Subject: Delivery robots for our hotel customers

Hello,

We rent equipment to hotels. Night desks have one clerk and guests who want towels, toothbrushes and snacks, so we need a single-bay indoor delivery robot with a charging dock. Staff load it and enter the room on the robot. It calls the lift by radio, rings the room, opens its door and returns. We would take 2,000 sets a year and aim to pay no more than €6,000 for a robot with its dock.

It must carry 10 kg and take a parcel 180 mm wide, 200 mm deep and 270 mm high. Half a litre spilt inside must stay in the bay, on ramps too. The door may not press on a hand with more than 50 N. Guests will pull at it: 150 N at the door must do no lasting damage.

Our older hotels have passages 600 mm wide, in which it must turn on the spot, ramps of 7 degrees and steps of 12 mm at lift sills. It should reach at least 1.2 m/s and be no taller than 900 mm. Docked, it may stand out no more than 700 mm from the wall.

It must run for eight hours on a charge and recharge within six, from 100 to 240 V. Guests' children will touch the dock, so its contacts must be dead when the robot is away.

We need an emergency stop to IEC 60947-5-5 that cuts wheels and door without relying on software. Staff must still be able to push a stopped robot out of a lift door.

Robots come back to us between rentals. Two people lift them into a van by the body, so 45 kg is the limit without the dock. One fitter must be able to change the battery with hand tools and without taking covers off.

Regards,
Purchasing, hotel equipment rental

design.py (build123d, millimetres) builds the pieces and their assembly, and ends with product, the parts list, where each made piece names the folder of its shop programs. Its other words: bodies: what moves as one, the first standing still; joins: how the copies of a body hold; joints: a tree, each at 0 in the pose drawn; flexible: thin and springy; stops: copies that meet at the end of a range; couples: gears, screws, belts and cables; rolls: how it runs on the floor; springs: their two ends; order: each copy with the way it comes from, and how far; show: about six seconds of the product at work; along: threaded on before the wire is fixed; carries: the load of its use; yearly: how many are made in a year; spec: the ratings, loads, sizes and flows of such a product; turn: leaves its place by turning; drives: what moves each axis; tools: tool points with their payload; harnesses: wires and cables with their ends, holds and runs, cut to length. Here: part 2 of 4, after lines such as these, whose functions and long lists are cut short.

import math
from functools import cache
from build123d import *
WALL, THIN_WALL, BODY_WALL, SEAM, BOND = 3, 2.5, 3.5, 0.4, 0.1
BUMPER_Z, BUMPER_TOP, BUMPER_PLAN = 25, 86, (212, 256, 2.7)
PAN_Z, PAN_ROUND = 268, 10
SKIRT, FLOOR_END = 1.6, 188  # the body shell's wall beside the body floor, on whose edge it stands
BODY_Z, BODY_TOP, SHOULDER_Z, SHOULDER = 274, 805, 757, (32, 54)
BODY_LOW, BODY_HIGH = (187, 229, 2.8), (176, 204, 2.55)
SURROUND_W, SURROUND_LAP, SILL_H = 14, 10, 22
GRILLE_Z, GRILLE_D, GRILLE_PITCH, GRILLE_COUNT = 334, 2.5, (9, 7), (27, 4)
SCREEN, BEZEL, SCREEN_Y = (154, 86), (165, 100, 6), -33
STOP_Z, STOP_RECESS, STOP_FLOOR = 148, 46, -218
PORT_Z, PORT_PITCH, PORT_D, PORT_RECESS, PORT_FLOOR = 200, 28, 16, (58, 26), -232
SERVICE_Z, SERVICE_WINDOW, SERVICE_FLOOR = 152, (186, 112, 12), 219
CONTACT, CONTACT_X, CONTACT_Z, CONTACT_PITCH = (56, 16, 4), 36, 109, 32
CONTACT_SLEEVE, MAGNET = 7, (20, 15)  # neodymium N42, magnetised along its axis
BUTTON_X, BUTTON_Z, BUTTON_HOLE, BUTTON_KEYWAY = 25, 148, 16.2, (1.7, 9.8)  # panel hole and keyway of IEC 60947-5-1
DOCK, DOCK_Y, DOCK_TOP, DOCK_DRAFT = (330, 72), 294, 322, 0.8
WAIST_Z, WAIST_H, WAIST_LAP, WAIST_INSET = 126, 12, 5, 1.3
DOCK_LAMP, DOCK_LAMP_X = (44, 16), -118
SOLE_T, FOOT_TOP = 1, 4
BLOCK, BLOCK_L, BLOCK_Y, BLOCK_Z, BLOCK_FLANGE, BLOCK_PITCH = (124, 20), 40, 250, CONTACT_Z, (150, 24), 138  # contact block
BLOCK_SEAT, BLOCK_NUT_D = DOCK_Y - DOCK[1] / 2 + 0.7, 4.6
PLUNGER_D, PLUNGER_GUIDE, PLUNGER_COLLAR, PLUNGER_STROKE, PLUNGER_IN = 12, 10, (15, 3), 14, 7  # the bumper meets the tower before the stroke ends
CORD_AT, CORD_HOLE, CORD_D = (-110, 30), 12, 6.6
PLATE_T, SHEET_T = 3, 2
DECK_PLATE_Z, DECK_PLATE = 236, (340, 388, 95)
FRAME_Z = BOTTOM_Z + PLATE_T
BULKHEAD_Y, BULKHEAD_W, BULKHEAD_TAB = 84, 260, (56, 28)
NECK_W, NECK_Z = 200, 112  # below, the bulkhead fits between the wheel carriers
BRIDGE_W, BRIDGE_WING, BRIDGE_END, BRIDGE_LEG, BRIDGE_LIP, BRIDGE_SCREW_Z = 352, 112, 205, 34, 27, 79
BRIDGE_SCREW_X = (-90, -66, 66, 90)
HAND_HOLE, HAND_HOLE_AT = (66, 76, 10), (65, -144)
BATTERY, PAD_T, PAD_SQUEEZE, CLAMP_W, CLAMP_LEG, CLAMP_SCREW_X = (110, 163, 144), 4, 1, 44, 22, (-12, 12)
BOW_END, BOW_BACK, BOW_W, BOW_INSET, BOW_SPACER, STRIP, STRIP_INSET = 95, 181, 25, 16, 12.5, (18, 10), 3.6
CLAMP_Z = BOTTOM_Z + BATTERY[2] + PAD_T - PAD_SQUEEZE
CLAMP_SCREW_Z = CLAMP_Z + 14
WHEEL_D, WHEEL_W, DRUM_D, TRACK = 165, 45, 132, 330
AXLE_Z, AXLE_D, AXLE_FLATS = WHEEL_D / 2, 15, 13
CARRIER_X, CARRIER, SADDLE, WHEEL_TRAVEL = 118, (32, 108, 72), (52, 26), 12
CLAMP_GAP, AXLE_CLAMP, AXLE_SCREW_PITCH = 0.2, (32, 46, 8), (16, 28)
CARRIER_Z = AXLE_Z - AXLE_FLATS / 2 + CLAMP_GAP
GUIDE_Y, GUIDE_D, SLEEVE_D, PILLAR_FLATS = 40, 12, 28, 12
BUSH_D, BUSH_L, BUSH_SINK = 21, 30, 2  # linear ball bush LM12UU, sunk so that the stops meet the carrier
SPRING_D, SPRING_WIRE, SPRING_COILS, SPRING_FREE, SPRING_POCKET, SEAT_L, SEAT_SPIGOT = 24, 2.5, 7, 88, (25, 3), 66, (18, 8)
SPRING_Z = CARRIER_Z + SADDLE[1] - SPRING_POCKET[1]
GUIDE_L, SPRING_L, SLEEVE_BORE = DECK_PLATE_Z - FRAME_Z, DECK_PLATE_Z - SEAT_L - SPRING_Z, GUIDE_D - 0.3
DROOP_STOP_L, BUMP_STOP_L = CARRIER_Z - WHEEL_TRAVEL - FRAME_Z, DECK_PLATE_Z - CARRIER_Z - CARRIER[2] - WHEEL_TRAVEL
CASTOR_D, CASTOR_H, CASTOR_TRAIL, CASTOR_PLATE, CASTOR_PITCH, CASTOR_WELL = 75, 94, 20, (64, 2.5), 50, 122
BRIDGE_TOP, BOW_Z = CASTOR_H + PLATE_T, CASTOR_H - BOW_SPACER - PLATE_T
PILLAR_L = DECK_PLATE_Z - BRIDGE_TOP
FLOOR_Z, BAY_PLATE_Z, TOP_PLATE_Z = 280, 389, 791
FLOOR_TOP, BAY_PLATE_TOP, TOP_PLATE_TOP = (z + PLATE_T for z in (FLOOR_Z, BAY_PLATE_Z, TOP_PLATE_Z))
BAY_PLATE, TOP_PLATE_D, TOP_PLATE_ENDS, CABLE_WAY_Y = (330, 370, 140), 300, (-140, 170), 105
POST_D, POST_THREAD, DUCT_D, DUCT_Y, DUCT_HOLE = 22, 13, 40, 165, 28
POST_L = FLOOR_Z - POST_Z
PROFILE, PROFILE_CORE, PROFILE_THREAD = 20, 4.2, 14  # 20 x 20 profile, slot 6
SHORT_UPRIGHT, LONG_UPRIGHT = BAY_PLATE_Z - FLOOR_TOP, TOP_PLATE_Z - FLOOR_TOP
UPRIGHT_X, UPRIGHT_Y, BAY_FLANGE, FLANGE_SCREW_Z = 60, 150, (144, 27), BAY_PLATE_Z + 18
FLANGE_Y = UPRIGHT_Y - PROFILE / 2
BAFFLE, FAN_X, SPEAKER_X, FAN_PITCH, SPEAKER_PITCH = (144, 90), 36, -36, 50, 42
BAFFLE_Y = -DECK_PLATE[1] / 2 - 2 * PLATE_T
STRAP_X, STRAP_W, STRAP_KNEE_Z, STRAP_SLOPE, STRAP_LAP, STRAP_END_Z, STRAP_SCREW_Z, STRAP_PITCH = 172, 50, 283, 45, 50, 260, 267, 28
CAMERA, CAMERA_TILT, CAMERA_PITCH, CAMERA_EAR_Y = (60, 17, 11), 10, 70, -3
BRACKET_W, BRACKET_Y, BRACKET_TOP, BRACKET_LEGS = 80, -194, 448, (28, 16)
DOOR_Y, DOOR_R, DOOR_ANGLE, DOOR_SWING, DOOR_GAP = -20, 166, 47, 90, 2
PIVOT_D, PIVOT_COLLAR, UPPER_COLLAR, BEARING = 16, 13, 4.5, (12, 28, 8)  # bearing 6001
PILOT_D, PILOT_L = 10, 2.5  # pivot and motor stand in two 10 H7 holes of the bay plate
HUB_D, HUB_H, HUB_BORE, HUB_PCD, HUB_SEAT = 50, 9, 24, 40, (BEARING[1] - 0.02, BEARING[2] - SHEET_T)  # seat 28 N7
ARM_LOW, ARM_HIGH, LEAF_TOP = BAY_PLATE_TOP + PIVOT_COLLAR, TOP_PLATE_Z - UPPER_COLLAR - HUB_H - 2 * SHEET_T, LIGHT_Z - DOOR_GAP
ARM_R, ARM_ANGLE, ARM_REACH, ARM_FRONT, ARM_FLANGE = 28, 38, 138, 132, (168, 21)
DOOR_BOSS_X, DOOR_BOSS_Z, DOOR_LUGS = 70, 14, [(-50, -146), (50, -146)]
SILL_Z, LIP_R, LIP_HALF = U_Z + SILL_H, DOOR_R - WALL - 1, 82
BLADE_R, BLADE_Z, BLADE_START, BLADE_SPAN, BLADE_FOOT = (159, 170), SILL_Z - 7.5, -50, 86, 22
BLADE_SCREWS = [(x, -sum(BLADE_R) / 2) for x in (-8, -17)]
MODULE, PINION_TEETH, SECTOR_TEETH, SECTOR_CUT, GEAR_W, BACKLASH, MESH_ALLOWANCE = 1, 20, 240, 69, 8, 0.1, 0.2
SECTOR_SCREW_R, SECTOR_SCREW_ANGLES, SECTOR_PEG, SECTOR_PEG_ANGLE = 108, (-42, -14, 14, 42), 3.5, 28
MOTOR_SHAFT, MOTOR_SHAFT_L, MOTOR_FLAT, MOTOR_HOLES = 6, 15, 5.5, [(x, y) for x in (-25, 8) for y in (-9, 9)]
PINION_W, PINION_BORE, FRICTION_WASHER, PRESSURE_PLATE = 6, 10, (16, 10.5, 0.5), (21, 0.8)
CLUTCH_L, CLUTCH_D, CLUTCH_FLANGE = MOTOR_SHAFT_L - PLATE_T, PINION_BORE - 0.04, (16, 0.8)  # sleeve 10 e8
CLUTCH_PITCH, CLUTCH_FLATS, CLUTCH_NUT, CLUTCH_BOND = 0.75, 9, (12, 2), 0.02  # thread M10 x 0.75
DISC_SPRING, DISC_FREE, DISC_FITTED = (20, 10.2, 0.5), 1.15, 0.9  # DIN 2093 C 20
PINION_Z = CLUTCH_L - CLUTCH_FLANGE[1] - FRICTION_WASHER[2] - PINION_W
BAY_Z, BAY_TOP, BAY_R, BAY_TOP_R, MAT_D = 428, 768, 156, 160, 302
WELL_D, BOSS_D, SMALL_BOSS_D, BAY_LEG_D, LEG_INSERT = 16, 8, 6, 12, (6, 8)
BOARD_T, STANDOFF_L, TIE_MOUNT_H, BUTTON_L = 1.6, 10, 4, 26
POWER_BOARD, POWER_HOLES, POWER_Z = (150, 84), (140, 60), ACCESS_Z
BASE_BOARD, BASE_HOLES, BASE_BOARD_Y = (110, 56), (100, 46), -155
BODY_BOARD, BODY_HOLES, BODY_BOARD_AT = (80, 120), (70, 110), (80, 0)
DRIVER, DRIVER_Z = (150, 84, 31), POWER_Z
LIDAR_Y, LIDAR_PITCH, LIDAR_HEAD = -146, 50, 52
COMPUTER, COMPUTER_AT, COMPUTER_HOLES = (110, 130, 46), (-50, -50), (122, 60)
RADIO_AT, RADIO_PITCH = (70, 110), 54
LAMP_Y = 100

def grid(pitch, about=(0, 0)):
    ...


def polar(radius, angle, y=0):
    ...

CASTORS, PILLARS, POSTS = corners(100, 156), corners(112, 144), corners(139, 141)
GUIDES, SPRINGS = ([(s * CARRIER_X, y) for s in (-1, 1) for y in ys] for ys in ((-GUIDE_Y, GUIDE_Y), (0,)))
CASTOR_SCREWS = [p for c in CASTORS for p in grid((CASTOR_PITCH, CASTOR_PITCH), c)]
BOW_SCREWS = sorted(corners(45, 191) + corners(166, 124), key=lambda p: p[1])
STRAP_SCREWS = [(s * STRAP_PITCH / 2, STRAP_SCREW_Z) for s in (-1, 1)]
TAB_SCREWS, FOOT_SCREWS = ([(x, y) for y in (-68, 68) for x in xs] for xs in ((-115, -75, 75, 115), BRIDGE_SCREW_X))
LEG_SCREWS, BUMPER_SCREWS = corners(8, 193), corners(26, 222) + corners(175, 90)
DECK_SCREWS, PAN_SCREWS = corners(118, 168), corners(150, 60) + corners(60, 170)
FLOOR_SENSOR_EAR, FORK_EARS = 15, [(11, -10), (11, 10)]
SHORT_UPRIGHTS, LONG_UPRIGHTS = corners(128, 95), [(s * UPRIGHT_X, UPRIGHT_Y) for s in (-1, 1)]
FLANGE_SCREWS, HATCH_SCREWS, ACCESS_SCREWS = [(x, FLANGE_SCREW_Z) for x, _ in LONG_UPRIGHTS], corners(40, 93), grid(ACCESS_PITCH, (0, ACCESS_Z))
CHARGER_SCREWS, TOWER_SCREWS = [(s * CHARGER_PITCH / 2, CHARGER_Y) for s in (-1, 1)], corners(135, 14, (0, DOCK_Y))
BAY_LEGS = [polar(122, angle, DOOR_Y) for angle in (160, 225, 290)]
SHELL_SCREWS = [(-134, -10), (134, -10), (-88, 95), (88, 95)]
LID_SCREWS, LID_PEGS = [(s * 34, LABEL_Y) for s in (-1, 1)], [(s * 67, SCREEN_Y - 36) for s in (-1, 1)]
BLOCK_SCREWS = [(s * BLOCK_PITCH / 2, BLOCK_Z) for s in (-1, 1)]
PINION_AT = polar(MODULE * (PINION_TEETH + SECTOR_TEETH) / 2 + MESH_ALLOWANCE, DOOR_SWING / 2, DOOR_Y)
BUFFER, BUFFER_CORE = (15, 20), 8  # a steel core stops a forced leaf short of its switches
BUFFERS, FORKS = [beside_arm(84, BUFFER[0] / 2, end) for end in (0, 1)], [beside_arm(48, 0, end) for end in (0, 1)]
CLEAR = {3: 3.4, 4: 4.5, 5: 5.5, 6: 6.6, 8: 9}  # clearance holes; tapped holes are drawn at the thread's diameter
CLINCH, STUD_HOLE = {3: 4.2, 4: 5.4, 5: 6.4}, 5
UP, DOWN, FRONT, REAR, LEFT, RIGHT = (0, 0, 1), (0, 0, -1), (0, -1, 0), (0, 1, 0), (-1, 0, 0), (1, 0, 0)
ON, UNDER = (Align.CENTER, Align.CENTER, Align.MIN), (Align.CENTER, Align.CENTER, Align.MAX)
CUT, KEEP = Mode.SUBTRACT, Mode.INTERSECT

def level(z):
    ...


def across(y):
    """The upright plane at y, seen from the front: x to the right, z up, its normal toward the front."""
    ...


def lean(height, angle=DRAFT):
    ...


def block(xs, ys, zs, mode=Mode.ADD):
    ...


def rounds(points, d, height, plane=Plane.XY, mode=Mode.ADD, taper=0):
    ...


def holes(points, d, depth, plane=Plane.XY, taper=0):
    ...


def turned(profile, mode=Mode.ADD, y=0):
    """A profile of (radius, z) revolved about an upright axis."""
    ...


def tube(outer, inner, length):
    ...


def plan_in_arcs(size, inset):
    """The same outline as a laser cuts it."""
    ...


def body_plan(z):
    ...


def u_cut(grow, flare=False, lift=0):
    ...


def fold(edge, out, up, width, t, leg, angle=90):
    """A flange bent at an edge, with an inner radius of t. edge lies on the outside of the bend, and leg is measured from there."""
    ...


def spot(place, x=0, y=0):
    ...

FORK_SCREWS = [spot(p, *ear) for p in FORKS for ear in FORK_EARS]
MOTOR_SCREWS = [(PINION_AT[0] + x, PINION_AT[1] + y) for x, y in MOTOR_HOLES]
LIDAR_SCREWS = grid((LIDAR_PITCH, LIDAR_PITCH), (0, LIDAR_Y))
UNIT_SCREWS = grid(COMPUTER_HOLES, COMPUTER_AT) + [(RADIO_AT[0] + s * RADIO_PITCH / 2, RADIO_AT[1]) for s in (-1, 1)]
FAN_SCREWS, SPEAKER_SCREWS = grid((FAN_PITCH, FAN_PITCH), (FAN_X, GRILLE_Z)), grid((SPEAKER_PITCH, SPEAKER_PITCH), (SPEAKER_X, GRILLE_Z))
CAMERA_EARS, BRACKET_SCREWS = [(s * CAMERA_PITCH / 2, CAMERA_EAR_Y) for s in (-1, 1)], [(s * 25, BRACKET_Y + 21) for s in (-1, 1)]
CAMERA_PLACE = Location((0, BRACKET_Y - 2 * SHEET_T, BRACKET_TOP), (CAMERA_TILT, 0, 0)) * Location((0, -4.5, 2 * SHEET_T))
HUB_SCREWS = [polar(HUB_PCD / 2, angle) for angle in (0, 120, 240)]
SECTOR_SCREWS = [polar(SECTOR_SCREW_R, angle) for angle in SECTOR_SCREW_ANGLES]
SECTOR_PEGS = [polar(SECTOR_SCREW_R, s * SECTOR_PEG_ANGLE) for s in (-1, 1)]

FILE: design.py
def make_castor_bridge():
    bend, top = 2 * PLATE_T, BRIDGE_TOP
    half, start, end = BRIDGE_W / 2, BULKHEAD_Y + bend, BRIDGE_END - 6
    side = [(NECK_W / 2, start), (NECK_W / 2, BRIDGE_WING), (half, BRIDGE_WING), (half, BRIDGE_WING + 24), (half - 44, end), (BRIDGE_LEG / 2, end), (BRIDGE_LEG / 2, BRIDGE_END)]
    with BuildPart() as bridge:
        with BuildSketch(level(CASTOR_H)) as outline:
            Polygon(*side, *[(-x, y) for x, y in side[::-1]], align=None)
            fillet([v for v in outline.vertices() if start + 1 < v.Y < end + 1], 4)
        extrude(amount=PLATE_T)
        fold((0, start, top), FRONT, DOWN, NECK_W, PLATE_T, BRIDGE_LIP)
        fold((0, BRIDGE_END, top), REAR, DOWN, BRIDGE_LEG, PLATE_T, top - FRAME_Z - bend)
        fold((0, BRIDGE_END + bend, FRAME_Z + bend), DOWN, FRONT, BRIDGE_LEG, PLATE_T, BRIDGE_LIP)
        for points, d in ((CASTOR_SCREWS[8:], CLINCH[5]), (BOW_SCREWS[4:], CLEAR[5]), (PILLARS[2:], STUD_HOLE)):
            holes(points, d, PLATE_T, level(CASTOR_H))
        holes(grid(BASE_HOLES, (0, -BASE_BOARD_Y)), CLINCH[3], PLATE_T, level(CASTOR_H))
        holes(LEG_SCREWS[2:], CLINCH[5], PLATE_T, level(FRAME_Z))
        holes([(x, BRIDGE_SCREW_Z) for x in BRIDGE_SCREW_X], CLINCH[5], -PLATE_T, across(BULKHEAD_Y))
    return bridge.part


def make_battery_clamp():
    bend, span, lips = 2 * SHEET_T, BULKHEAD_Y - SHEET_T, BATTERY[0] / 2 + 0.5 + SHEET_T
    with BuildPart() as clamp:
        with BuildSketch() as cross:
            Rectangle(CLAMP_W, 2 * (span - bend))
            Rectangle(2 * (lips - bend), CLAMP_W)
            fillet([v for v in cross.vertices() if math.hypot(v.X, v.Y) < CLAMP_W], 8)
        extrude(amount=SHEET_T)
        for s in (-1, 1):
            fold((0, s * (span - bend), 0), (0, s, 0), UP, CLAMP_W, SHEET_T, CLAMP_LEG)
            fold((s * (lips - bend), 0, SHEET_T), (s, 0, 0), DOWN, CLAMP_W, SHEET_T, 16)
        holes([(x, CLAMP_SCREW_Z - CLAMP_Z) for x in CLAMP_SCREW_X], CLEAR[4], 2 * span, across(span))
    return clamp.part


def make_battery_pad():
    with BuildPart() as pad:
        with BuildSketch():
            RectangleRounded(CLAMP_W, 140, 4)
        extrude(amount=PAD_T)
    return pad.part


def make_deck_plate():
    with BuildPart() as plate:
        with BuildSketch():
            RectangleRounded(*DECK_PLATE)
            with Locations((0, -DECK_PLATE[1] / 2)):  # lets the stop button pass
                RectangleRounded(40, 26, 6, mode=CUT)
            with Locations(*[(s * HAND_HOLE_AT[0], HAND_HOLE_AT[1]) for s in (-1, 1)]):  # the base shell's leads are plugged in through these
                RectangleRounded(*HAND_HOLE, mode=CUT)
        extrude(amount=PLATE_T)
        holes(GUIDES + SPRINGS + PILLARS + TAB_SCREWS, CLEAR[5], PLATE_T)
        holes(POSTS, CLEAR[8], PLATE_T)
        holes(DECK_SCREWS, CLINCH[4], PLATE_T)
        holes(LIDAR_SCREWS, CLEAR[3], PLATE_T)
        holes([(0, LIDAR_Y)], LIDAR_HEAD + 2, PLATE_T)
        holes([(0, DUCT_Y)], DUCT_HOLE, PLATE_T)
    return plate.part


def make_charging_contact():
    with BuildPart() as contact:
        with BuildSketch():
            RectangleRounded(CONTACT[0], CONTACT[1], 3)
        extrude(amount=-CONTACT[2])
        with GridLocations(CONTACT_PITCH, 0, 2, 1):
            CounterSinkHole(CLEAR[4] / 2, 4.5, counter_sink_angle=90)
    return contact.part


# Suspension

ROD_THREAD, EDGE = 12, 0.5


def tapped_bar(d, length, thread, core, depth):
    """A round bar with a blind thread in each end."""
    drilled, point = depth + 4, 0.3 * core
    end = [(0, drilled + point), (core / 2, drilled), (core / 2, depth), (thread / 2, depth), (thread / 2, 0), (d / 2 - EDGE, 0), (d / 2, EDGE)]
    with BuildPart() as bar:
        turned(end + [(r, length - z) for r, z in end[::-1]])
    return bar.part


def make_guide_post():
    """Hardened and ground shafting, 12 g6."""
    return tapped_bar(GUIDE_D - 0.01, GUIDE_L, 5, 4.2, ROD_THREAD)


def make_bridge_pillar():
    """It screws onto a flush stud over the castor's plate."""
    with BuildPart() as pillar:
        with BuildSketch():
            RegularPolygon(PILLAR_FLATS / 2, 6, major_radius=False)
        extrude(amount=PILLAR_L)
        for z, way in ((0, 1), (PILLAR_L, -1)):
            holes([(0, 0)], 5, way * ROD_THREAD, level(z))
            holes([(0, 0)], 4.2, way * (ROD_THREAD + 3), level(z))
    return pillar.part


def make_spring_seat():
    """Hangs under the deck plate, at z = 0; its spigot centres the spring."""
    radius, tip, end, drilled = SPRING_D / 2, SEAT_SPIGOT[0] / 2, SEAT_L + SEAT_SPIGOT[1], ROD_THREAD + 4
    with BuildPart() as seat:
        turned([(0, drilled + 1.3), (2.1, drilled), (2.1, ROD_THREAD), (2.5, ROD_THREAD), (2.5, 0), (radius - EDGE, 0), (radius, EDGE),
                (radius, SEAT_L), (tip, SEAT_L), (tip, end - 1), (tip - 1, end), (0, end)])
    return seat.part


def make_wheel_carrier():
    """The motor's axle is clamped under it, the spring stands in its saddle, and each tower holds two ball bushes."""
    (wide, long, high), under = CARRIER, level(CARRIER_Z)
    xs, top = (-wide / 2, wide / 2), CARRIER_Z + high
    with BuildPart() as carrier:
        block(xs, (-long / 2, long / 2), (CARRIER_Z, top))
        block(xs, (-SADDLE[0] / 2, SADDLE[0] / 2), (CARRIER_Z + SADDLE[1], top), CUT)
        holes([(0, s * GUIDE_Y) for s in (-1, 1)], BUSH_D, high, under)  # 21 H7
        chamfer(carrier.edges().filter_by(GeomType.CIRCLE), EDGE)
        block(xs, (-(AXLE_D + 0.1) / 2, (AXLE_D + 0.1) / 2), (CARRIER_Z, AXLE_Z + AXLE_FLATS / 2), CUT)
        holes(grid(AXLE_SCREW_PITCH), 5, ROD_THREAD, under)
        holes(grid(AXLE_SCREW_PITCH), 4.2, ROD_THREAD + 3, under)
        holes([(0, 0)], *SPRING_POCKET, level(SPRING_Z))
    return carrier.part


def make_axle_clamp():
    with BuildPart() as clamp:
        with BuildSketch():
            RectangleRounded(AXLE_CLAMP[0], AXLE_CLAMP[1], 3)
        extrude(amount=AXLE_CLAMP[2])
        holes(grid(AXLE_SCREW_PITCH), 5.8, AXLE_CLAMP[2])
    return clamp.part


def make_wheel_spring():
    return tube(SPRING_D, SPRING_D - 2 * SPRING_WIRE, SPRING_L)


def make_droop_stop():
    return tube(SLEEVE_D, SLEEVE_BORE, DROOP_STOP_L)


def make_bump_stop():
    return tube(SLEEVE_D, SLEEVE_BORE, BUMP_STOP_L)


# Body frame

def make_slit_post():
    return tapped_bar(POST_D, POST_L, 8, 6.8, POST_THREAD)


def make_cable_duct():
    return tube(DUCT_D, DUCT_D - 4, POST_L - SEAM)


def make_body_floor():  # its front flange carries loudspeaker and fan
    face, root = across(BAFFLE_Y), STRAP_X - 2 * PLATE_T
    with BuildPart() as floor:
        with BuildSketch(level(FLOOR_Z)):
            add(plan_in_arcs(body_plan(FLOOR_TOP), SKIRT + SEAM))
            Rectangle(2 * BODY_LOW[0], 2 * FLOOR_END, mode=KEEP)
            Rectangle(BAFFLE[0], DECK_PLATE[1] / 2, align=(Align.CENTER, Align.MAX))
            with PolarLocations(root - 2 * PLATE_T, 2):  # bend relief of the tabs for the shell's straps
                Rectangle(BODY_LOW[0], STRAP_W + 2 * PLATE_T, align=(Align.MIN, Align.CENTER), mode=CUT)
            Rectangle(2 * root, STRAP_W)
        extrude(amount=PLATE_T)
        fold((0, -DECK_PLATE[1] / 2, FLOOR_Z), FRONT, UP, BAFFLE[0], PLATE_T, BAFFLE[1])
        for s in (-1, 1):
            fold((s * root, 0, FLOOR_TOP), (s, 0, 0), DOWN, STRAP_W, PLATE_T, FLOOR_TOP - STRAP_END_Z)
        holes(STRAP_SCREWS, CLINCH[4], 2 * STRAP_X, Plane.YZ.offset(-STRAP_X))
        for points, d in ((POSTS, CLEAR[8]), (SHORT_UPRIGHTS + LONG_UPRIGHTS, CLEAR[5]), (PAN_SCREWS, CLEAR[3]), ([(0, DUCT_Y)], DUCT_HOLE),
                          (UNIT_SCREWS, 3), (grid(BODY_HOLES, BODY_BOARD_AT), CLINCH[3])):
            holes(points, d, PLATE_T, level(FLOOR_Z))
        for points, d in (([(FAN_X, GRILLE_Z)], 56), ([(SPEAKER_X, GRILLE_Z)], 48), (FAN_SCREWS, CLINCH[4]), (SPEAKER_SCREWS, 3)):
            holes(points, d, -PLATE_T, face)
    return floor.part


STRAP_WEB = Plane(Location((STRAP_X + 2 * SHEET_T, 0, STRAP_KNEE_Z), (0, -STRAP_SLOPE, 0)) * Location((0, 0, SHEET_T)))


def make_shell_strap():  # bonded inside the body shell, and screwed to the floor's tab through the lidar's slit
    bend, slope = 2 * SHEET_T, math.radians(STRAP_SLOPE)
    wall_lean = round(math.degrees(math.atan((BODY_LOW[0] - BODY_HIGH[0]) / (SHOULDER_Z - BODY_Z))), 1)
    offset = body_plan(STRAP_KNEE_Z + 14)[0] - BODY_WALL - 2 * BOND - STRAP_X - SHEET_T
    web = round((offset - 3 * SHEET_T * (1 - math.sin(slope))) / math.cos(slope), 1)
    with BuildPart() as strap:
        with BuildSketch(STRAP_WEB):
            Rectangle(web, STRAP_W, align=(Align.MIN, Align.CENTER))
        extrude(amount=SHEET_T)
        fold(STRAP_WEB.from_local_coords((web, 0, 0)), STRAP_WEB.x_dir, STRAP_WEB.z_dir, STRAP_W, SHEET_T, STRAP_LAP + bend, 90 - STRAP_SLOPE + wall_lean)
        fold(STRAP_WEB.from_local_coords((0, 0, SHEET_T)), -STRAP_WEB.x_dir, -STRAP_WEB.z_dir, STRAP_W, SHEET_T, STRAP_KNEE_Z - STRAP_END_Z + bend, 90 - STRAP_SLOPE)
        holes(STRAP_SCREWS, CLEAR[4], SHEET_T, Plane.YZ.offset(STRAP_X))
    return strap.part


def profile_section():
    slot = [(4, -2.7), (6.8, -5.5), (8.2, -5.5), (8.2, -3.1), (11, -3.1)]
    with BuildSketch() as section:
        RectangleRounded(PROFILE, PROFILE, 1.5)
        Circle(PROFILE_CORE / 2, mode=CUT)
        with PolarLocations(0, 4):
            Polygon(*slot, *[(x, -y) for x, y in slot[::-1]], align=None, mode=CUT)
    return section.sketch


def upright(length):
    with BuildPart() as bar:
        extrude(profile_section(), length)
        holes([(0, 0)], 5, PROFILE_THREAD)
        holes([(0, 0)], 5, -PROFILE_THREAD, level(length))
    return bar.part


def make_short_upright():
    return upright(SHORT_UPRIGHT)


def make_long_upright():  # runs from the body floor past the bay plate to the top plate
    with BuildPart() as bar:
        add(upright(LONG_UPRIGHT))
        holes([(0, FLANGE_SCREW_Z - FLOOR_TOP)], CLEAR[5], PROFILE, across(PROFILE / 2))
    return bar.part


def make_bay_plate():  # its round corners let a driver pass to the posts' screws
    with BuildPart() as plate:
        with BuildSketch():
            RectangleRounded(*BAY_PLATE)
            with Locations((0, FLANGE_Y - 4 * PLATE_T)):
                Rectangle(*BAY_PLATE[:2], align=(Align.CENTER, Align.MIN), mode=CUT)
                Rectangle(BAY_FLANGE[0], 4 * PLATE_T)
        extrude(amount=PLATE_T)
        fold((0, FLANGE_Y - 2 * PLATE_T, 0), REAR, UP, BAY_FLANGE[0], PLATE_T, BAY_FLANGE[1])
        holes([(x, z - BAY_PLATE_Z) for x, z in FLANGE_SCREWS], CLINCH[5], PLATE_T, across(FLANGE_Y))
        holes(SHORT_UPRIGHTS + BAY_LEGS, CLEAR[5], PLATE_T)
        holes(MOTOR_SCREWS, CLEAR[3], PLATE_T)
        holes([PINION_AT, (0, DOOR_Y)], PILOT_D, PLATE_T)
        holes(FORK_WAYS, 16, PLATE_T)
        holes([spot(p) for p in BUFFERS], CLINCH[4], PLATE_T)
        holes(FORK_SCREWS + BRACKET_SCREWS, 3, PLATE_T)
    return plate.part


FORK_WAYS = [spot(p, 42) for p in FORKS]


def make_top_plate():
    front, back = TOP_PLATE_ENDS
    with BuildPart() as plate:
        with BuildSketch() as outline:
            with Locations(Location((0, -5), 90)):
                Circle(TOP_PLATE_D / 2)
            Rectangle(146, back, align=(Align.CENTER, Align.MIN))
            with Locations((0, front)):
                Rectangle(TOP_PLATE_D, 40, align=(Align.CENTER, Align.MAX), mode=CUT)
            with Locations((0, CABLE_WAY_Y)):
                Rectangle(96, back, align=(Align.CENTER, Align.MIN), mode=CUT)
            fillet(outline.vertices(), 8)
        extrude(amount=PLATE_T)
        holes(LONG_UPRIGHTS + [(0, DOOR_Y)], CLEAR[5], PLATE_T)
        holes(SHELL_SCREWS + LID_SCREWS, CLINCH[4], PLATE_T)
        holes(LID_PEGS, 16, PLATE_T)
    return plate.part


def make_camera_bracket():
    start, (foot, shelf) = BAY_PLATE_TOP + 2 * SHEET_T, BRACKET_LEGS
    with BuildPart() as bracket:
        block((-BRACKET_W / 2, BRACKET_W / 2), (BRACKET_Y - SHEET_T, BRACKET_Y), (start, BRACKET_TOP))
        fold((0, BRACKET_Y - SHEET_T, start), DOWN, REAR, BRACKET_W, SHEET_T, foot)
        fold((0, BRACKET_Y, BRACKET_TOP), UP, FRONT, BRACKET_W, SHEET_T, shelf, 90 + CAMERA_TILT)
        holes(BRACKET_SCREWS, CLEAR[3], SHEET_T, level(BAY_PLATE_TOP))
        holes(CAMERA_EARS, 3, -SHEET_T, Plane(CAMERA_PLACE))
    return bracket.part


# Bay and door drive

def bay_body(wall=0):
    """The tub has no hole below its sill, so what is spilt stays on a smooth floor."""
    grow = (BAY_TOP_R - BAY_R) * wall / (BAY_TOP - BAY_Z)
    with BuildPart() as tub:
        add(Solid.make_cone(BAY_R - wall + grow, BAY_TOP_R - wall + grow, BAY_TOP - BAY_Z, Plane((0, DOOR_Y, BAY_Z + wall), REAR)))
        fillet(tub.edges().group_by(Axis.Z)[0], 4 - wall)
    return tub.part


def bay_legs():
    """Hollow from below. Three take inserts and are screwed from under the bay plate; the middle one rests on the door's pivot."""
    bore, seat = LEG_INSERT
    with BuildPart() as legs:
        for points, z in ((BAY_LEGS, BAY_PLATE_TOP), ([(0, DOOR_Y)], ARM_LOW + BEARING[2])):
            rounds(points, BAY_LEG_D, BAY_Z - z, level(z), taper=-0.6)
            holes(points, bore, seat, level(z))
            holes(points, bore, BAY_Z - z - seat, level(z + seat), taper=0.6)
    return legs.part.solids()


def bay_mouth():
    return u_cut(-SURROUND_W - 2, lift=SILL_H - SURROUND_W - 2)


def bay_lip():
    """Reaches out over the sill blade, almost to the leaf."""
    with BuildPart() as lip:
        turned([(BAY_R - 1, SILL_Z - WALL), (LIP_R - 0.2, SILL_Z - WALL), (LIP_R, SILL_Z), (BAY_R - 1, SILL_Z)], y=DOOR_Y)
        block((-LIP_HALF, LIP_HALF), (DOOR_Y - DOOR_R, DOOR_Y), (BAY_Z, BAY_TOP), KEEP)
    return lip.part


def make_bay_liner():
    with BuildPart() as liner:
        add(bay_body())
        add(bay_body(WALL), mode=CUT)
        add(bay_mouth(), mode=CUT)
        add([bay_lip(), *bay_legs()])
    return liner.part


def make_bay_ceiling():
    """Its tail closes round the long uprights, so that a load can't tilt the liner into the door."""
    wide = 2 * UPRIGHT_X + PROFILE
    with BuildPart() as ceiling:
        with BuildSketch():
            with Locations(Location((0, DOOR_Y), 90)):
                Circle(BAY_TOP_R)
            with Locations((0, UPRIGHT_Y + PROFILE)):
                RectangleRounded(wide + PROFILE, 80, 8, align=(Align.CENTER, Align.MAX))
            with Locations((0, UPRIGHT_Y)):
                RectangleRounded(wide + 1, PROFILE + 1, 1.5, mode=CUT)
        extrude(amount=SHEET_T)
        holes([(0, LAMP_Y)], 20.2, SHEET_T)
    return ceiling.part


def make_bay_mat():
    with BuildPart() as mat:
        rounds([(0, 0)], MAT_D, SHEET_T)
    return mat.part


def make_door_carrier():
    bend, half = 2 * SHEET_T, ARM_FLANGE[0] / 2
    root, (x, y) = polar(ARM_R, ARM_ANGLE + 90), polar(ARM_REACH, ARM_ANGLE)
    side = [(half, bend - ARM_FRONT), (half, 12 - ARM_FRONT), (root[0] + x, root[1] + y), root]
    with BuildPart() as carrier:
        with BuildSketch():
            with BuildLine():
                Polyline(*[(-x, y) for x, y in side[::-1]], *side)
                ThreePointArc(root, (0, ARM_R), (-root[0], root[1]))
            make_face()
            with Locations(Rot(0, 0, BLADE_START)):  # an ear for the sill blade
                Polygon((-4, -120), (-BLADE_FOOT, -BLADE_R[0]), (-BLADE_FOOT, -BLADE_R[1]), (4, -BLADE_R[1]), (4, -120), align=None)
        extrude(amount=SHEET_T)
        holes(BLADE_SCREWS, CLEAR[3], SHEET_T, Plane(Rot(0, 0, BLADE_START)))
        fold((0, bend - ARM_FRONT, 0), FRONT, UP, ARM_FLANGE[0], SHEET_T, ARM_FLANGE[1])
        holes([(0, 0)], BEARING[1] + 0.15, SHEET_T)  # the bearing stands out of the hub and centres the carrier
        holes(SECTOR_PEGS[:1], SECTOR_PEG + 0.15, SHEET_T)
        with BuildSketch():
            with Locations(SECTOR_PEGS[1]):
                SlotCenterToCenter(2, SECTOR_PEG + 0.15)
        extrude(amount=SHEET_T, mode=CUT)
        holes(HUB_SCREWS, CLEAR[4], SHEET_T)
        holes(SECTOR_SCREWS, CLEAR[3], SHEET_T)
        holes([(s * DOOR_BOSS_X, DOOR_BOSS_Z) for s in (-1, 1)], CLEAR[5], -SHEET_T, across(-ARM_FRONT))  # wide, to set the leaf
    return carrier.part

def make_upper_carrier():
    x, y = DOOR_LUGS[1]
    with BuildPart() as carrier:
        with BuildSketch() as outline:
            Polygon((x + 7, y - 5), (ARM_R, ARM_R), (-ARM_R, ARM_R), (-x - 7, y - 5), align=None)
            fillet(outline.vertices().group_by(Axis.Y)[-1], 22)
            fillet(outline.vertices().group_by(Axis.Y)[0], 4)
        extrude(amount=SHEET_T)
        holes(HUB_SCREWS, CLEAR[4], SHEET_T)
        holes(DOOR_LUGS, 3, SHEET_T)
    return carrier.part


def make_sill_blade():
    """Follows the leaf, and shuts its track under sill and bay lip while the door is open."""
    (inner, outer), bend, top, foot = BLADE_R, 2 * PLATE_T, BLADE_Z + PLATE_T, ARM_LOW + SHEET_T
    with BuildPart() as blade:
        with BuildSketch(level(BLADE_Z)):
            Circle(outer)
            Circle(inner, mode=CUT)
            Polygon((0, 0), polar(2 * outer, -BLADE_SPAN), polar(2 * outer, 0), align=None, mode=KEEP)
        extrude(amount=PLATE_T)
        fold((0, -(inner + outer) / 2, top), RIGHT, DOWN, outer - inner, PLATE_T, top - foot - bend)
        fold((bend, -(inner + outer) / 2, foot + bend), DOWN, LEFT, outer - inner, PLATE_T, BLADE_FOOT + bend)
        holes(BLADE_SCREWS, 3, PLATE_T, level(foot))
    return blade.part


def make_door_hub():
    seat, deep, outer = HUB_SEAT[0] / 2, HUB_SEAT[1], HUB_D / 2
    with BuildPart() as hub:
        turned([(seat + EDGE, 0), (outer - EDGE, 0), (outer, EDGE), (outer, HUB_H), (HUB_BORE / 2, HUB_H), (HUB_BORE / 2, deep), (seat, deep), (seat, EDGE)])
        holes(HUB_SCREWS, 4, HUB_H)
    return hub.part


JOURNAL_D, SPIGOT_D = BEARING[0] + 0.01, PILOT_D - 0.04  # 12 m5, 10 e8


def pivot(collar, pilot=0):
    journal, tip = JOURNAL_D / 2, SPIGOT_D / 2
    foot = [(2.5, -pilot), (tip - EDGE, -pilot), (tip, EDGE - pilot), (tip, 0)] if pilot else [(2.5, 0)]
    with BuildPart() as pin:
        turned([*foot, (PIVOT_D / 2, 0), (PIVOT_D / 2, collar), (journal, collar), (journal, collar + BEARING[2] - EDGE), (journal - EDGE, collar + BEARING[2]), (2.5, collar + BEARING[2])])
    return pin.part


def make_door_pivot():
    return pivot(PIVOT_COLLAR, PILOT_L)


def make_upper_pivot():
    return pivot(UPPER_COLLAR)


def tooth_flanks(teeth, count, first):
    """Involute flanks from root to tip, two a tooth; the first tooth stands at that angle."""
    pitch, pressure = MODULE * teeth / 2, math.radians(20)
    base, root = pitch * math.cos(pressure), pitch - 1.25 * MODULE

    def half(radius):
        roll = math.acos(min(base / radius, 1))
        return math.degrees((math.pi * MODULE / 2 - BACKLASH) / (2 * pitch) + math.tan(pressure) - pressure - math.tan(roll) + roll)

    radii = [root] * (root < base) + [max(root, base), pitch, pitch + MODULE]
    return [[polar(r, first + k * 360 / teeth + s * half(r)) for r in radii] for k in range(count) for s in (-1, 1)]


def draw_teeth(flanks):
    for flank in flanks:
        ThreePointArc(*flank[-3:])
        if len(flank) > 3:
            Line(*flank[:2])
    for k, (one, other) in enumerate(zip(flanks, flanks[1:])):
        Line(one[k % 2 - 1], other[k % 2 - 1])


def make_door_pinion():
    """A stock gear. It is free on the clutch's hub, and driven by the friction on its faces."""
    flanks = tooth_flanks(PINION_TEETH, PINION_TEETH, 90)
    with BuildPart() as pinion:
        with BuildSketch():
            with BuildLine():
                draw_teeth(flanks)
                Line(flanks[-1][0], flanks[0][0])
            make_face()
        extrude(amount=PINION_W)
        holes([(0, 0)], PINION_BORE, PINION_W)
        chamfer(pinion.edges().filter_by(lambda e: e.is_closed), 0.3)
    return pinion.part


def make_clutch_hub():
    """Its bore fits the motor's shaft of 6 with a flat, and it ends flush with that shaft. Two flats across its thread drive the pressure plate."""
    sleeve, (flange, thick) = CLUTCH_D / 2, CLUTCH_FLANGE
    with BuildPart() as hub:
        turned([(0, 0), (sleeve - EDGE, 0), (sleeve, EDGE), (sleeve, CLUTCH_L - thick), (flange / 2, CLUTCH_L - thick), (flange / 2, CLUTCH_L), (0, CLUTCH_L)])
        for side in (-1, 1):
            block((side * CLUTCH_FLATS / 2, side * CLUTCH_D), (-sleeve, sleeve), (0, PINION_Z), CUT)
        with BuildSketch():
            Circle(MOTOR_SHAFT / 2 + CLUTCH_BOND)
            with Locations((MOTOR_FLAT - MOTOR_SHAFT / 2 + CLUTCH_BOND, 0)):
                Rectangle(MOTOR_SHAFT, MOTOR_SHAFT, align=(Align.MIN, Align.CENTER), mode=CUT)
        extrude(amount=CLUTCH_L, mode=CUT)
    return hub.part


def make_pressure_plate():
    """Slides on the hub's flats, so that a slipping pinion turns neither spring nor nut."""
    play = 0.25
    with BuildPart() as plate:
        rounds([(0, 0)], *PRESSURE_PLATE)
        with BuildSketch():
            Circle((PINION_BORE + play) / 2)
            Rectangle(CLUTCH_FLATS + play, PRESSURE_PLATE[0], mode=KEEP)
        extrude(amount=PRESSURE_PLATE[1], mode=CUT)
    return plate.part


def make_clutch_spring():
    """Unloaded, with its outer edge on z = 0; the nut presses it to DISC_FITTED."""
    outer, inner, thick = DISC_SPRING
    with BuildPart() as disc:
        turned([(outer / 2, 0), (outer / 2, thick), (inner / 2, DISC_FREE), (inner / 2, DISC_FREE - thick)])
    return disc.part


def make_door_sector():
    """A toothed rim under a web; it hangs from the lower carrier, at z = 0."""
    span, root = (SECTOR_CUT - 1) * 180 / SECTOR_TEETH, MODULE * (SECTOR_TEETH / 2 - 1.25)
    flanks, inner, web = tooth_flanks(SECTOR_TEETH, SECTOR_CUT, -span), SECTOR_SCREW_R - 8, THIN_WALL
    with BuildPart() as sector:
        with BuildSketch():
            with BuildLine():
                draw_teeth(flanks)
                Polyline(flanks[-1][0], polar(root, span + 1), polar(inner, span + 1))
                ThreePointArc(polar(inner, span + 1), polar(inner, 0), polar(inner, -span - 1))
                Polyline(polar(inner, -span - 1), polar(root, -span - 1), flanks[0][0])
            make_face()
        extrude(amount=-GEAR_W)
        turned([(0, -GEAR_W), (root - web, -GEAR_W), (root - web - 0.3, -web), (0, -web)], CUT)
        rounds(SECTOR_SCREWS, 6.5, -GEAR_W, taper=1)
        holes(SECTOR_SCREWS, 2.4, -GEAR_W, taper=0.6)
        rounds(SECTOR_PEGS, SECTOR_PEG, SHEET_T, taper=1)
    return sector.part


# Circuit boards

def board(size, pitch):
    with BuildPart() as bare:
        with BuildSketch():
            RectangleRounded(*size, 3)
        extrude(amount=BOARD_T)
        holes(grid(pitch), 3.2, BOARD_T)
    return bare.part


def make_power_board():
    return board(POWER_BOARD, POWER_HOLES)


def make_base_board():
    return board(BASE_BOARD, BASE_HOLES)


def make_body_board():
    return board(BODY_BOARD, BODY_HOLES)


LIGHT_BOARD = (104, -160, -191, -147)  # half width, y of the front edge's ends and middle, y of the back edge


def make_light_board():
    half, ends, middle, back = LIGHT_BOARD
    with BuildPart() as bare:
        with BuildSketch():
            with BuildLine():
                Polyline((half, ends), (half, back), (-half, back), (-half, ends))
                ThreePointArc((-half, ends), (0, middle), (half, ends))
            make_face()
        extrude(amount=BOARD_T)
    return bare.part


# Standard parts

BUTTON_HEADS = {3: (5.7, 1.65, 2), 4: (7.6, 2.2, 2.5), 5: (9.5, 2.75, 3), 8: (14, 4.4, 5)}  # ISO 7380: diameter, height, key


def socket(key, top, depth):
    with BuildSketch(level(top)) as hexagon:
        RegularPolygon(key / 2, 6, major_radius=False)
    extrude(hexagon.sketch, -depth, mode=CUT)


@cache
def button_screw(d, length):
    head, high, key = BUTTON_HEADS[d]
    with BuildPart() as screw:
        turned([(0, -length), (d / 2 - 0.4, -length), (d / 2, 0.4 - length), (d / 2, 0), (head / 2, 0), (head * 0.46, high * 0.45), (key * 0.68, high), (0, high)])
        socket(key, high, high * 0.7)
    return screw.part


@cache
def sunk_screw(d, length):
    with BuildPart() as screw:
        turned([(0, -length), (d / 2, -length), (d / 2, -0.62 * d), (1.12 * d, 0), (0, 0)])
        socket(BUTTON_HEADS[d][2], 0, 0.4 * d)
    return screw.part


@cache
def tapping_screw(d, length):
    with BuildPart() as screw:
        turned([(0, -length), (0.1 * d, -length), (d / 2, 0.8 * d - length), (d / 2, 0), (0.95 * d, 0), (0.95 * d, 0.48 * d), (0.62 * d, 0.83 * d), (0, 0.83 * d)])
        with Locations((0, 0, 0.83 * d)):
            Box(d, d / 4, d, mode=CUT)
            Box(d / 4, d, d, mode=CUT)
    return screw.part


@cache
def nut(d, flats, high, collar=0):
    with BuildPart() as piece:
        with BuildSketch():
            RegularPolygon(flats / 2, 6, major_radius=False)
        extrude(amount=high)
        Cylinder(flats / 2 - 0.3, high + collar, align=ON)
        holes([(0, 0)], d, high + collar)
    return piece.part


@cache
def clinch_nut(d):
    body = {4: 7.9, 5: 8.7}[d]
    with BuildPart() as piece:
        turned([(d / 2, -0.9), (CLINCH[d] / 2, -0.9), (CLINCH[d] / 2, 0), (body / 2, 0), (body / 2, 2), (d / 2, 2)])
    return piece.part


@cache
def grommet(hole, bore, panel):
    with BuildPart() as ring:
        with Locations((0, 0, -1), (0, 0, panel + 1)):
            Cylinder(hole / 2 + 1.5, 2)
        fillet(ring.edges(), 0.8)
        Cylinder(hole / 2, panel, align=ON)
        holes([(0, 0)], bore, panel + 4, level(-2))
        fillet(ring.edges().filter_by(GeomType.CIRCLE).filter_by(lambda e: abs(e.radius - bore / 2) < 0.01), 1)
    return ring.part


@cache
def make_bush():
    bore, outer = GUIDE_D / 2 + 0.015, BUSH_D / 2 - 0.01
    end = [(bore, 0), (outer - EDGE, 0), (outer, EDGE), (outer, 3.5), (outer - EDGE, 3.5), (outer - EDGE, 4.8), (outer, 4.8)]
    with BuildPart() as bush:
        turned(end + [(r, BUSH_L - z) for r, z in end[::-1]])
    return bush.part


@cache
def clinch_stud(d, length):
    with BuildPart() as stud:
        turned([(0, 0), (d / 2, 0), (d / 2, length - 0.6), (d / 2 - 0.6, length), (0, length)])
    return stud.part


@cache
def make_block_nut():
    with BuildPart() as piece:
        turned([(1.5, -2), (BLOCK_NUT_D / 2, -2), (BLOCK_NUT_D / 2, 0), (4, 0), (4, 1.5), (1.5, 1.5)])
    return piece.part


@cache
def make_tie_mount():
    with BuildPart() as mount:
        Box(13, 13, 1.2, align=ON)
        Box(7, 5, TIE_MOUNT_H, align=ON)
        block((-2, 2), (-3, 3), (1.2, 2.8), CUT)
    return mount.part


@cache
def flanged_spacer(d, length, flange):
    """For an M4 screw, which clamps metal on metal through it."""
    with BuildPart() as spacer:
        turned([(2.15, -length), (d / 2, -length), (d / 2, 0), (flange / 2, 0), (flange / 2, 1), (2.15, 1)])
    return spacer.part


def make_magnet():
    with BuildPart() as magnet:
        Cylinder(MAGNET[0] / 2, MAGNET[1], align=ON)
    return magnet.part


def make_soft_edge():
    """A hollow rubber nose along the leaf's closing edge; its foot is stuck behind the leaf."""
    start, inner = SILL_Z + 2, DOOR_R - WALL
    with BuildPart() as edge:
        with BuildSketch(level(start)):
            Circle(inner)
            Circle(inner - 1, mode=CUT)
            Polygon((0, 0), polar(2 * inner, -DOOR_ANGLE - 1.2), polar(2 * inner, 4 - DOOR_ANGLE), align=None, mode=KEEP)
            with Locations(polar(inner + 1.2, -DOOR_ANGLE - 1.2)):
                Circle(3)
                Circle(2, mode=CUT)
        extrude(amount=BAY_TOP - start)
    return edge.part


@cache
def heat_set_insert(d, length):
    with BuildPart() as insert:
        Cylinder((d + 1) / 2, length, align=UNDER)
        holes([(0, 0)], d, -length)
    return insert.part


def make_edge_guard():
    with BuildPart() as guard:
        block((-39, 39), (-4, 1.2), (-1, PLATE_T + 1))
        fillet(guard.edges().filter_by(Axis.X).group_by(Axis.Y)[-1], 1.5)
        block((-39, 39), (-4, 0), (0, PLATE_T), CUT)
    return guard.part


def make_buffer():
    return tube(BUFFER[0], BUFFER_CORE, BUFFER[1])


# Bought units. The hub motor's z points outward from the middle of its tyre.

AXLE_END, MOTOR_BEARING = CARRIER_X - CARRIER[0] / 2 - TRACK / 2, (AXLE_D, 32, 9)  # bearing 6002
MOTOR_BEARING_Z = (-20.5, 11.5)


def make_hub_stator():
    with BuildPart() as stator:
        rounds([(0, 0)], AXLE_D, 20 - AXLE_END, level(AXLE_END))
        for s in (-1, 1):
            block((s * AXLE_FLATS / 2, s * AXLE_D), (-AXLE_D, AXLE_D), (AXLE_END, AXLE_END + CARRIER[0]), CUT)
        with BuildSketch(level(-11)):
            Circle(56)
            with PolarLocations(50, 27):
                Rectangle(16, 3, mode=CUT)
        extrude(amount=22)
    return stator.part


def make_hub_rotor():
    side, drum, seat = WHEEL_W / 2, DRUM_D / 2, MOTOR_BEARING[1] / 2
    outside = [(22, side), (26, side - 3), (drum - 8, side - 3), (drum - 5, side), (drum, side)]
    inside = [(seat, 20.5), (seat, 11.5), (20, 11.5), (22, 16), (56.6, 16)]
    with BuildPart() as rotor:
        turned([(0, side), *outside, *[(r, -z) for r, z in outside[::-1]], (8, -side), (8, -20.5), *[(r, -z) for r, z in inside], *inside[::-1], (0, 20.5)])
    return rotor.part


def make_tyre():
    with BuildPart() as tyre:
        Cylinder(WHEEL_D / 2, WHEEL_W)
        fillet(tyre.edges().filter_by(GeomType.CIRCLE), 10)
        Cylinder(DRUM_D / 2, WHEEL_W, mode=CUT)
        with Locations((0, 0, -6), (0, 0, 6)):
            Torus(WHEEL_D / 2, 1.5, mode=CUT)
    return tyre.part


def make_castor_mount():
    side, thick = CASTOR_PLATE
    with BuildPart() as mount:
        with BuildSketch():
            RectangleRounded(side, side, 5)
        extrude(amount=-thick)
        holes(grid((CASTOR_PITCH, CASTOR_PITCH)), CLEAR[5], -thick)
        Cylinder(17, 10, align=UNDER)  # ball race
        Cylinder(4, 34, align=UNDER)
    return mount.part


CASTOR_AXLE = (CASTOR_TRAIL, CASTOR_D / 2 - CASTOR_H)


def make_castor_fork():
    with BuildPart() as fork:
        rounds([CASTOR_AXLE], CASTOR_D - 8, 12, across(6))
        rounds([(0, 0)], 11.5, -34, level(-10.1))
        rounds([(0, 0)], 30, -5, level(-10.1))
        holes([(0, 0)], 8.1, -34.2)
        holes([CASTOR_AXLE], 8.1, 12, across(6))
    return fork.part


def make_castor_wheels():
    with BuildPart() as wheels:
        for y in (19.3, -6.3):
            rounds([CASTOR_AXLE], CASTOR_D, 13, across(y))
        fillet(wheels.edges().filter_by(GeomType.CIRCLE), 3)
        for y in (19.3, -17.3):
            holes([CASTOR_AXLE], CASTOR_D - 18, 2, across(y))
        rounds([CASTOR_AXLE], 8, 38, across(19))
    return wheels.part


def make_door_motor():
    with BuildPart() as motor:
        block((-31.5, 14.5), (-16, 16), (-25, 0))
        fillet(motor.edges().filter_by(Axis.Z), 3)
        Cylinder(SPIGOT_D / 2, PILOT_L, align=ON)
        rounds([(0, -12.5)], 24.4, -31, Plane.YZ.offset(-31.5))
        rounds([(0, -12.5)], 22, -8, Plane.YZ.offset(-62.5))  # encoder
        holes([(0, 0)], MOTOR_SHAFT + 0.1, -26, level(3))
        holes(MOTOR_HOLES, 3, -6)
    return motor.part


def make_door_motor_shaft():
    with BuildPart() as shaft:
        rounds([(0, 0)], MOTOR_SHAFT, -22.8 - MOTOR_SHAFT_L, level(MOTOR_SHAFT_L))
        chamfer(shaft.edges().filter_by(GeomType.CIRCLE), 0.4)
        block((MOTOR_FLAT - MOTOR_SHAFT / 2, MOTOR_SHAFT), (-3, 3), (3, MOTOR_SHAFT_L), CUT)
    return shaft.part


def make_battery():
    with BuildPart() as pack:
        Box(*BATTERY, align=ON)
        fillet(pack.edges().filter_by(Axis.Z), 5)
        Box(56, 90, 18, align=ON, mode=CUT)  # sunk handle
        Box(16, 90, 3, align=ON)
    return pack.part


DRIVER_SOCKETS = {"power": (48, 28, 16, 9), "right": (-58, 6, 17, 9), "left": (58, 6, 17, 9),
                  "right encoder": (-58, -12, 20, 7), "left encoder": (58, -12, 20, 7), "bus": (-20, -12, 11, 7)}  # x, y, width, height


def make_wheel_driver():
    """Two-axis servo driver: a finned case on a base plate, with its sockets on top."""
    wide, high, deep = DRIVER
    with BuildPart() as driver:
        Box(wide, high, 3, align=ON)
        Box(wide - 22, high - 20, deep - 5, align=ON)
        Box(wide, POWER_HOLES[1] - 14, deep - 5, align=ON)
        with Locations((10, 0, 0)):
            with GridLocations(6, 0, 7, 1):
                Box(2, high - 20, deep, align=ON)
        for x, y, w, h in DRIVER_SOCKETS.values():
            block((x - w / 2, x + w / 2), (y - h / 2, y + h / 2), (3, deep))
        holes(grid(POWER_HOLES), CLEAR[3], 3)
    return driver.part


def make_lidar():
    with BuildPart() as lidar:
        with BuildSketch():
            RectangleRounded(60, 60, 5)
        extrude(amount=-30)
        Cylinder(LIDAR_HEAD / 2, PAN_Z - DECK_PLATE_Z - 3, align=ON)
        fillet(lidar.edges().group_by(Axis.Z)[-1], 4)
        holes(grid((LIDAR_PITCH, LIDAR_PITCH)), 3, -7)
    return lidar.part


def make_range_sensor():
    with BuildPart() as sensor:
        Box(50, 22, 8, align=UNDER)
        rounds([(s * PORT_PITCH / 2, 0) for s in (-1, 1)], PORT_D, 6)
        holes([(s * PORT_PITCH / 2, 0) for s in (-1, 1)], PORT_D - 3, -0.6, level(6))
    return sensor.part


def make_floor_sensor():
    with BuildPart() as sensor:
        Box(18, 12, 14, align=ON)
        block((0, FLOOR_SENSOR_EAR + 5), (-6, 6), (0, 3))
        Cylinder(4, PLATE_T, align=UNDER)
        holes([(FLOOR_SENSOR_EAR, 0)], CLEAR[3], 3)
    return sensor.part


def make_bumper_strip():
    deep, high = STRIP
    with BuildPart() as strip:
        with BuildSketch(level((PLATE_T - high) / 2)):
            add(plan_in_arcs(BUMPER_PLAN, STRIP_INSET))
            add(plan_in_arcs(BUMPER_PLAN, STRIP_INSET + deep), mode=CUT)
            with Locations((0, BOW_END)):
                Rectangle(2 * BUMPER_PLAN[0], BUMPER_PLAN[1], align=(Align.CENTER, Align.MIN), mode=KEEP)
        extrude(amount=high)
        extrude(plan_in_arcs(BUMPER_PLAN, BOW_INSET), PLATE_T, UP, mode=CUT)
    return strip.part


def make_stop_body():
    with BuildPart() as body:
        turned([(0, -BUTTON_L), (7, -BUTTON_L), (7, -10), (8, -10), (8, 0), (10, 0), (10, 5), (5.1, 5), (5.1, -6), (0, -6)])
        block((-0.7, 0.7), (7, BUTTON_KEYWAY[1] - 0.3), (-2, 0))  # lug against turning
    return body.part


def make_stop_head():
    with BuildPart() as head:
        rounds([(0, 0)], 35, 12, level(9))
        fillet(head.edges().group_by(Axis.Z)[-1], 5)
        rounds([(0, 0)], 10, -11, level(9))
        turned([(5, 20.5), (5.4, 20.5), (5.4, 21), (5, 21)], CUT)  # lock barrel: the staff's key resets it in its recess
        block((-0.7, 0.7), (-3, 3), (10, 21), CUT)
    return head.part


def make_push_button():
    with BuildPart() as button:
        turned([(0, -BUTTON_L), (7, -BUTTON_L), (7, -12), (8, -12), (8, 0), (9, 0), (9, 1.2), (8.2, 2), (6.1, 2), (6.1, -3), (0, -3)])
    return button.part


def make_push_cap():
    with BuildPart() as cap:
        rounds([(0, 0)], 12, 3.3, level(-1))
    return cap.part


def make_computer():
    wide, long, high = COMPUTER
    with BuildPart() as computer:
        Box(COMPUTER_HOLES[0] + 10, COMPUTER_HOLES[1] + 16, 2, align=ON)
        Box(wide, long, high - 10, align=ON)
        with GridLocations(8, 0, 14, 1):
            Box(2.5, long, high, align=ON)
        holes(grid(COMPUTER_HOLES), CLEAR[3], 2)
        for y in (0, 56):  # WLAN and 4G aerials
            rounds([(y, 20)], 8, -22, Plane.YZ.offset(-wide / 2))
            rounds([(-wide / 2 - 22, y)], 10, 80, level(14))
    return computer.part


def make_lift_radio():
    with BuildPart() as radio:
        Box(RADIO_PITCH + 10, 14, 2, align=ON)
        Box(RADIO_PITCH - 12, 36, 18, align=ON)
        rounds([(8, 8)], 9, 80)
        holes([(s * RADIO_PITCH / 2, 0) for s in (-1, 1)], CLEAR[3], 2)
    return radio.part


def make_speaker():
    with BuildPart() as speaker:
        with BuildSketch():
            RectangleRounded(52, 52, 5)
        extrude(amount=2)
        turned([(0, -32), (20, -32), (20, -18), (13, -18), (23.5, 0), (0, 0)])
        turned([(0, -5), (7, -8), (22, 2), (0, 2)], CUT)
        holes(grid((SPEAKER_PITCH, SPEAKER_PITCH)), CLEAR[3], 2)
    return speaker.part


def make_fan_frame():
    with BuildPart() as frame:
        with BuildSketch():
            RectangleRounded(60, 60, 4)
            Circle(28.5, mode=CUT)
        extrude(amount=15)
        Box(58, 4, 2, align=ON)
        Box(4, 58, 2, align=ON)
        Cylinder(14, 2, align=ON)
        Cylinder(3, 11, align=ON)
        holes(grid((FAN_PITCH, FAN_PITCH)), CLEAR[4], 15)
    return frame.part


def make_fan_rotor():
    with BuildPart() as rotor:
        rounds([(0, 0)], 28, 12, level(2.2))
        with Locations(*[Location((0, 0, 8.4), (0, 0, k * 360 / 7)) * Location((19.5, 0, 0), (40, 0, 0)) for k in range(7)]):
            Box(15, 14, 1)
        holes([(0, 0)], 6.1, 11.2)
    return rotor.part


def make_door_switch():
    """A slotted optical switch; the carrier's edge enters along +x and stops at x = 0."""
    with BuildPart() as switch:
        block((-9, 15), (-5, 5), (0, 21))
        block((6, 15), (-14, 14), (0, 2))
        block((-9, 3), (-5, 5), (PIVOT_COLLAR - 1.5, PIVOT_COLLAR + SHEET_T + 1.5), CUT)
        holes(FORK_EARS, CLEAR[3], 2)
    return switch.part


def make_screen_bezel():
    with BuildPart() as bezel:
        with BuildSketch():
            RectangleRounded(BEZEL[0], BEZEL[1], 4)
        extrude(amount=-BEZEL[2])
        Box(*SCREEN, 4, align=UNDER, mode=CUT)
        block((-45, 45), (-35, 2), (-20, -BEZEL[2]))  # driver board's cover
    return bezel.part


def make_touchscreen():
    with BuildPart() as screen:
        Box(*SCREEN, 4, align=UNDER)
    return screen.part


def make_depth_camera():
    with BuildPart() as camera:
        Box(*CAMERA, align=ON)
        with Locations((0, CAMERA_EAR_Y)):
            Box(CAMERA_PITCH + 8, 8, 2, align=ON)
        holes([(x, CAMERA[2] / 2) for x in (-20, 0, 20)], 6, -0.6, across(-CAMERA[1] / 2))
        holes(CAMERA_EARS, CLEAR[3], 2)
    return camera.part


def make_bay_lamp():
    with BuildPart() as lamp:
        turned([(0, -3), (7, -3), (10, 0), (10, SHEET_T), (17, SHEET_T), (17, 10), (0, 10)])
    return lamp.part


def make_dock_lamp():
    with BuildPart() as lamp:
        with BuildSketch():
            SlotOverall(*DOCK_LAMP)
        extrude(amount=-THIN_WALL)
        with BuildSketch(level(-THIN_WALL)):
            SlotOverall(DOCK_LAMP[0] + 8, DOCK_LAMP[1] + 8)
        extrude(amount=-8)
    return lamp.part


CHARGER = (170, 42, 76)


def make_charger():
    with BuildPart() as charger:
        Box(*CHARGER, align=ON)
        fillet(charger.edges().filter_by(Axis.X), 4)
        holes([(x, 0) for x, _ in CHARGER_SCREWS], 3, 8)
    return charger.part


PLUNGER_BACK, BLOCK_FLOOR, REED = PLUNGER_GUIDE + PLUNGER_IN + PLUNGER_COLLAR[1], BLOCK_L - 2, (6, BLOCK_L - 1)


def make_contact_block():
    poles, seat = [(s * CONTACT_X, 0) for s in (-1, 1)], level(BLOCK_Y - BLOCK_SEAT)
    with BuildPart() as housing:
        with BuildSketch():
            RectangleRounded(*BLOCK, 3)
        extrude(amount=-BLOCK_L)
        with BuildSketch(seat):
            RectangleRounded(*BLOCK_FLANGE, 3)
        extrude(amount=WALL)
        holes([(x, 0) for x, _ in BLOCK_SCREWS], CLEAR[3], WALL, seat)
        holes(poles, PLUNGER_D + 0.1, -PLUNGER_GUIDE)
        holes(poles, PLUNGER_COLLAR[0] + 0.2, -PLUNGER_STROKE - PLUNGER_COLLAR[1], level(-PLUNGER_GUIDE))
        holes(poles, 11, -BLOCK_FLOOR)
        holes([(0, 0)], *REED, level(-BLOCK_L))
    return housing.part


def make_dock_plunger():
    with BuildPart() as plunger:
        rounds([(0, 0)], PLUNGER_D, BLOCK_Y + PLUNGER_BACK - SERVICE_FLOOR - CONTACT[2], level(-PLUNGER_BACK))
        fillet(plunger.edges().group_by(Axis.Z)[-1], 3)
        rounds([(0, 0)], *PLUNGER_COLLAR, level(-PLUNGER_BACK))
    return plunger.part


def make_presence_switch():
    with BuildPart() as reed:
        rounds([(0, 0)], *REED, level(-BLOCK_L))
    return reed.part


def make_cord_grip():
    bore, neck = CORD_D / 2, CORD_HOLE / 2
    with BuildPart() as grip:
        turned([(bore, -8), (neck - 0.5, -8), (neck + 0.5, -2.9), (neck - BOND, -2.9), (neck - BOND, 0), (8, 0), (8, 3), (5, 12), (bore, 12)])
    return grip.part


def at(x=0, y=0, z=0, way=UP):
    """A place whose z points the given way; its x points right, or up if that way is left or right."""
    return Location(Plane((x, y, z), UP if way[0] else RIGHT, way))


def on_plate(points, z, way=UP):
    return [at(x, y, z, way) for x, y in points]


def on_wall(points, y, way):
    return [at(x, y, z, way) for x, z in points]


def both_ends(places):
    """Places at the rear, preceded by the same at the front."""
    return [Rot(0, 0, turn) * place for turn in (180, 0) for place in places]


SIDES = (-1, 1)
WHEELS = [at(s * TRACK / 2, 0, AXLE_Z, (s, 0, 0)) for s in SIDES]
CASTOR_PLACES = [Location((x, y, CASTOR_H), (0, 0, 90)) for x, y in CASTORS]
ARMS = [at(0, DOOR_Y, ARM_LOW), at(0, DOOR_Y, ARM_HIGH)]
DOOR_BEARINGS = [ARMS[0], Location((0, DOOR_Y, TOP_PLATE_Z - UPPER_COLLAR), (0, 180, 0))]
BLADE = Location((0, DOOR_Y), BLADE_START)
BUSHES = [at(x, y, CARRIER_Z + z) for x, y in GUIDES for z in (BUSH_SINK, CARRIER[2] - BUSH_SINK - BUSH_L)]
WEB_Y = BULKHEAD_Y - SHEET_T
BOARD_Y = WEB_Y + STANDOFF_L
PINION_TURN = DOOR_SWING / 2 + 90 - (DOOR_SWING / 2 * SECTOR_TEETH / 360 + 0.5) % 1 * 360 / PINION_TEETH
CLUTCH = Location((*PINION_AT, BAY_PLATE_Z + MOTOR_SHAFT_L - CLUTCH_L), (0, 0, PINION_TURN))
STOP, FAN = at(0, STOP_FLOOR, STOP_Z, FRONT), at(FAN_X, BAFFLE_Y + PLATE_T + 15, GRILLE_Z, FRONT)
BUTTONS = on_wall([(s * BUTTON_X, BUTTON_Z) for s in SIDES], SERVICE_FLOOR + SHEET_T, REAR)
BRIDGE_SCREWS, CLAMP_SCREWS = [(x, BRIDGE_SCREW_Z) for x in BRIDGE_SCREW_X], [(x, CLAMP_SCREW_Z) for x in CLAMP_SCREW_X]
CORD_Y = DOCK_Y + DOCK[1] / 2 - lean(CORD_AT[1] + 8 - WAIST_Z - WAIST_H / 2, DOCK_DRAFT)
NUT_H, LUG_T = 3.2, 0.8
CHARGER_TOP, LUG_Y = FOOT_TOP + CHARGER[2], SERVICE_FLOOR - THIN_WALL - 1 - NUT_H
BLOCK_NUT_Y = DOCK_Y - DOCK[1] / 2 + THIN_WALL + lean(BLOCK_Z - 3 - WAIST_Z - WAIST_H / 2, DOCK_DRAFT)
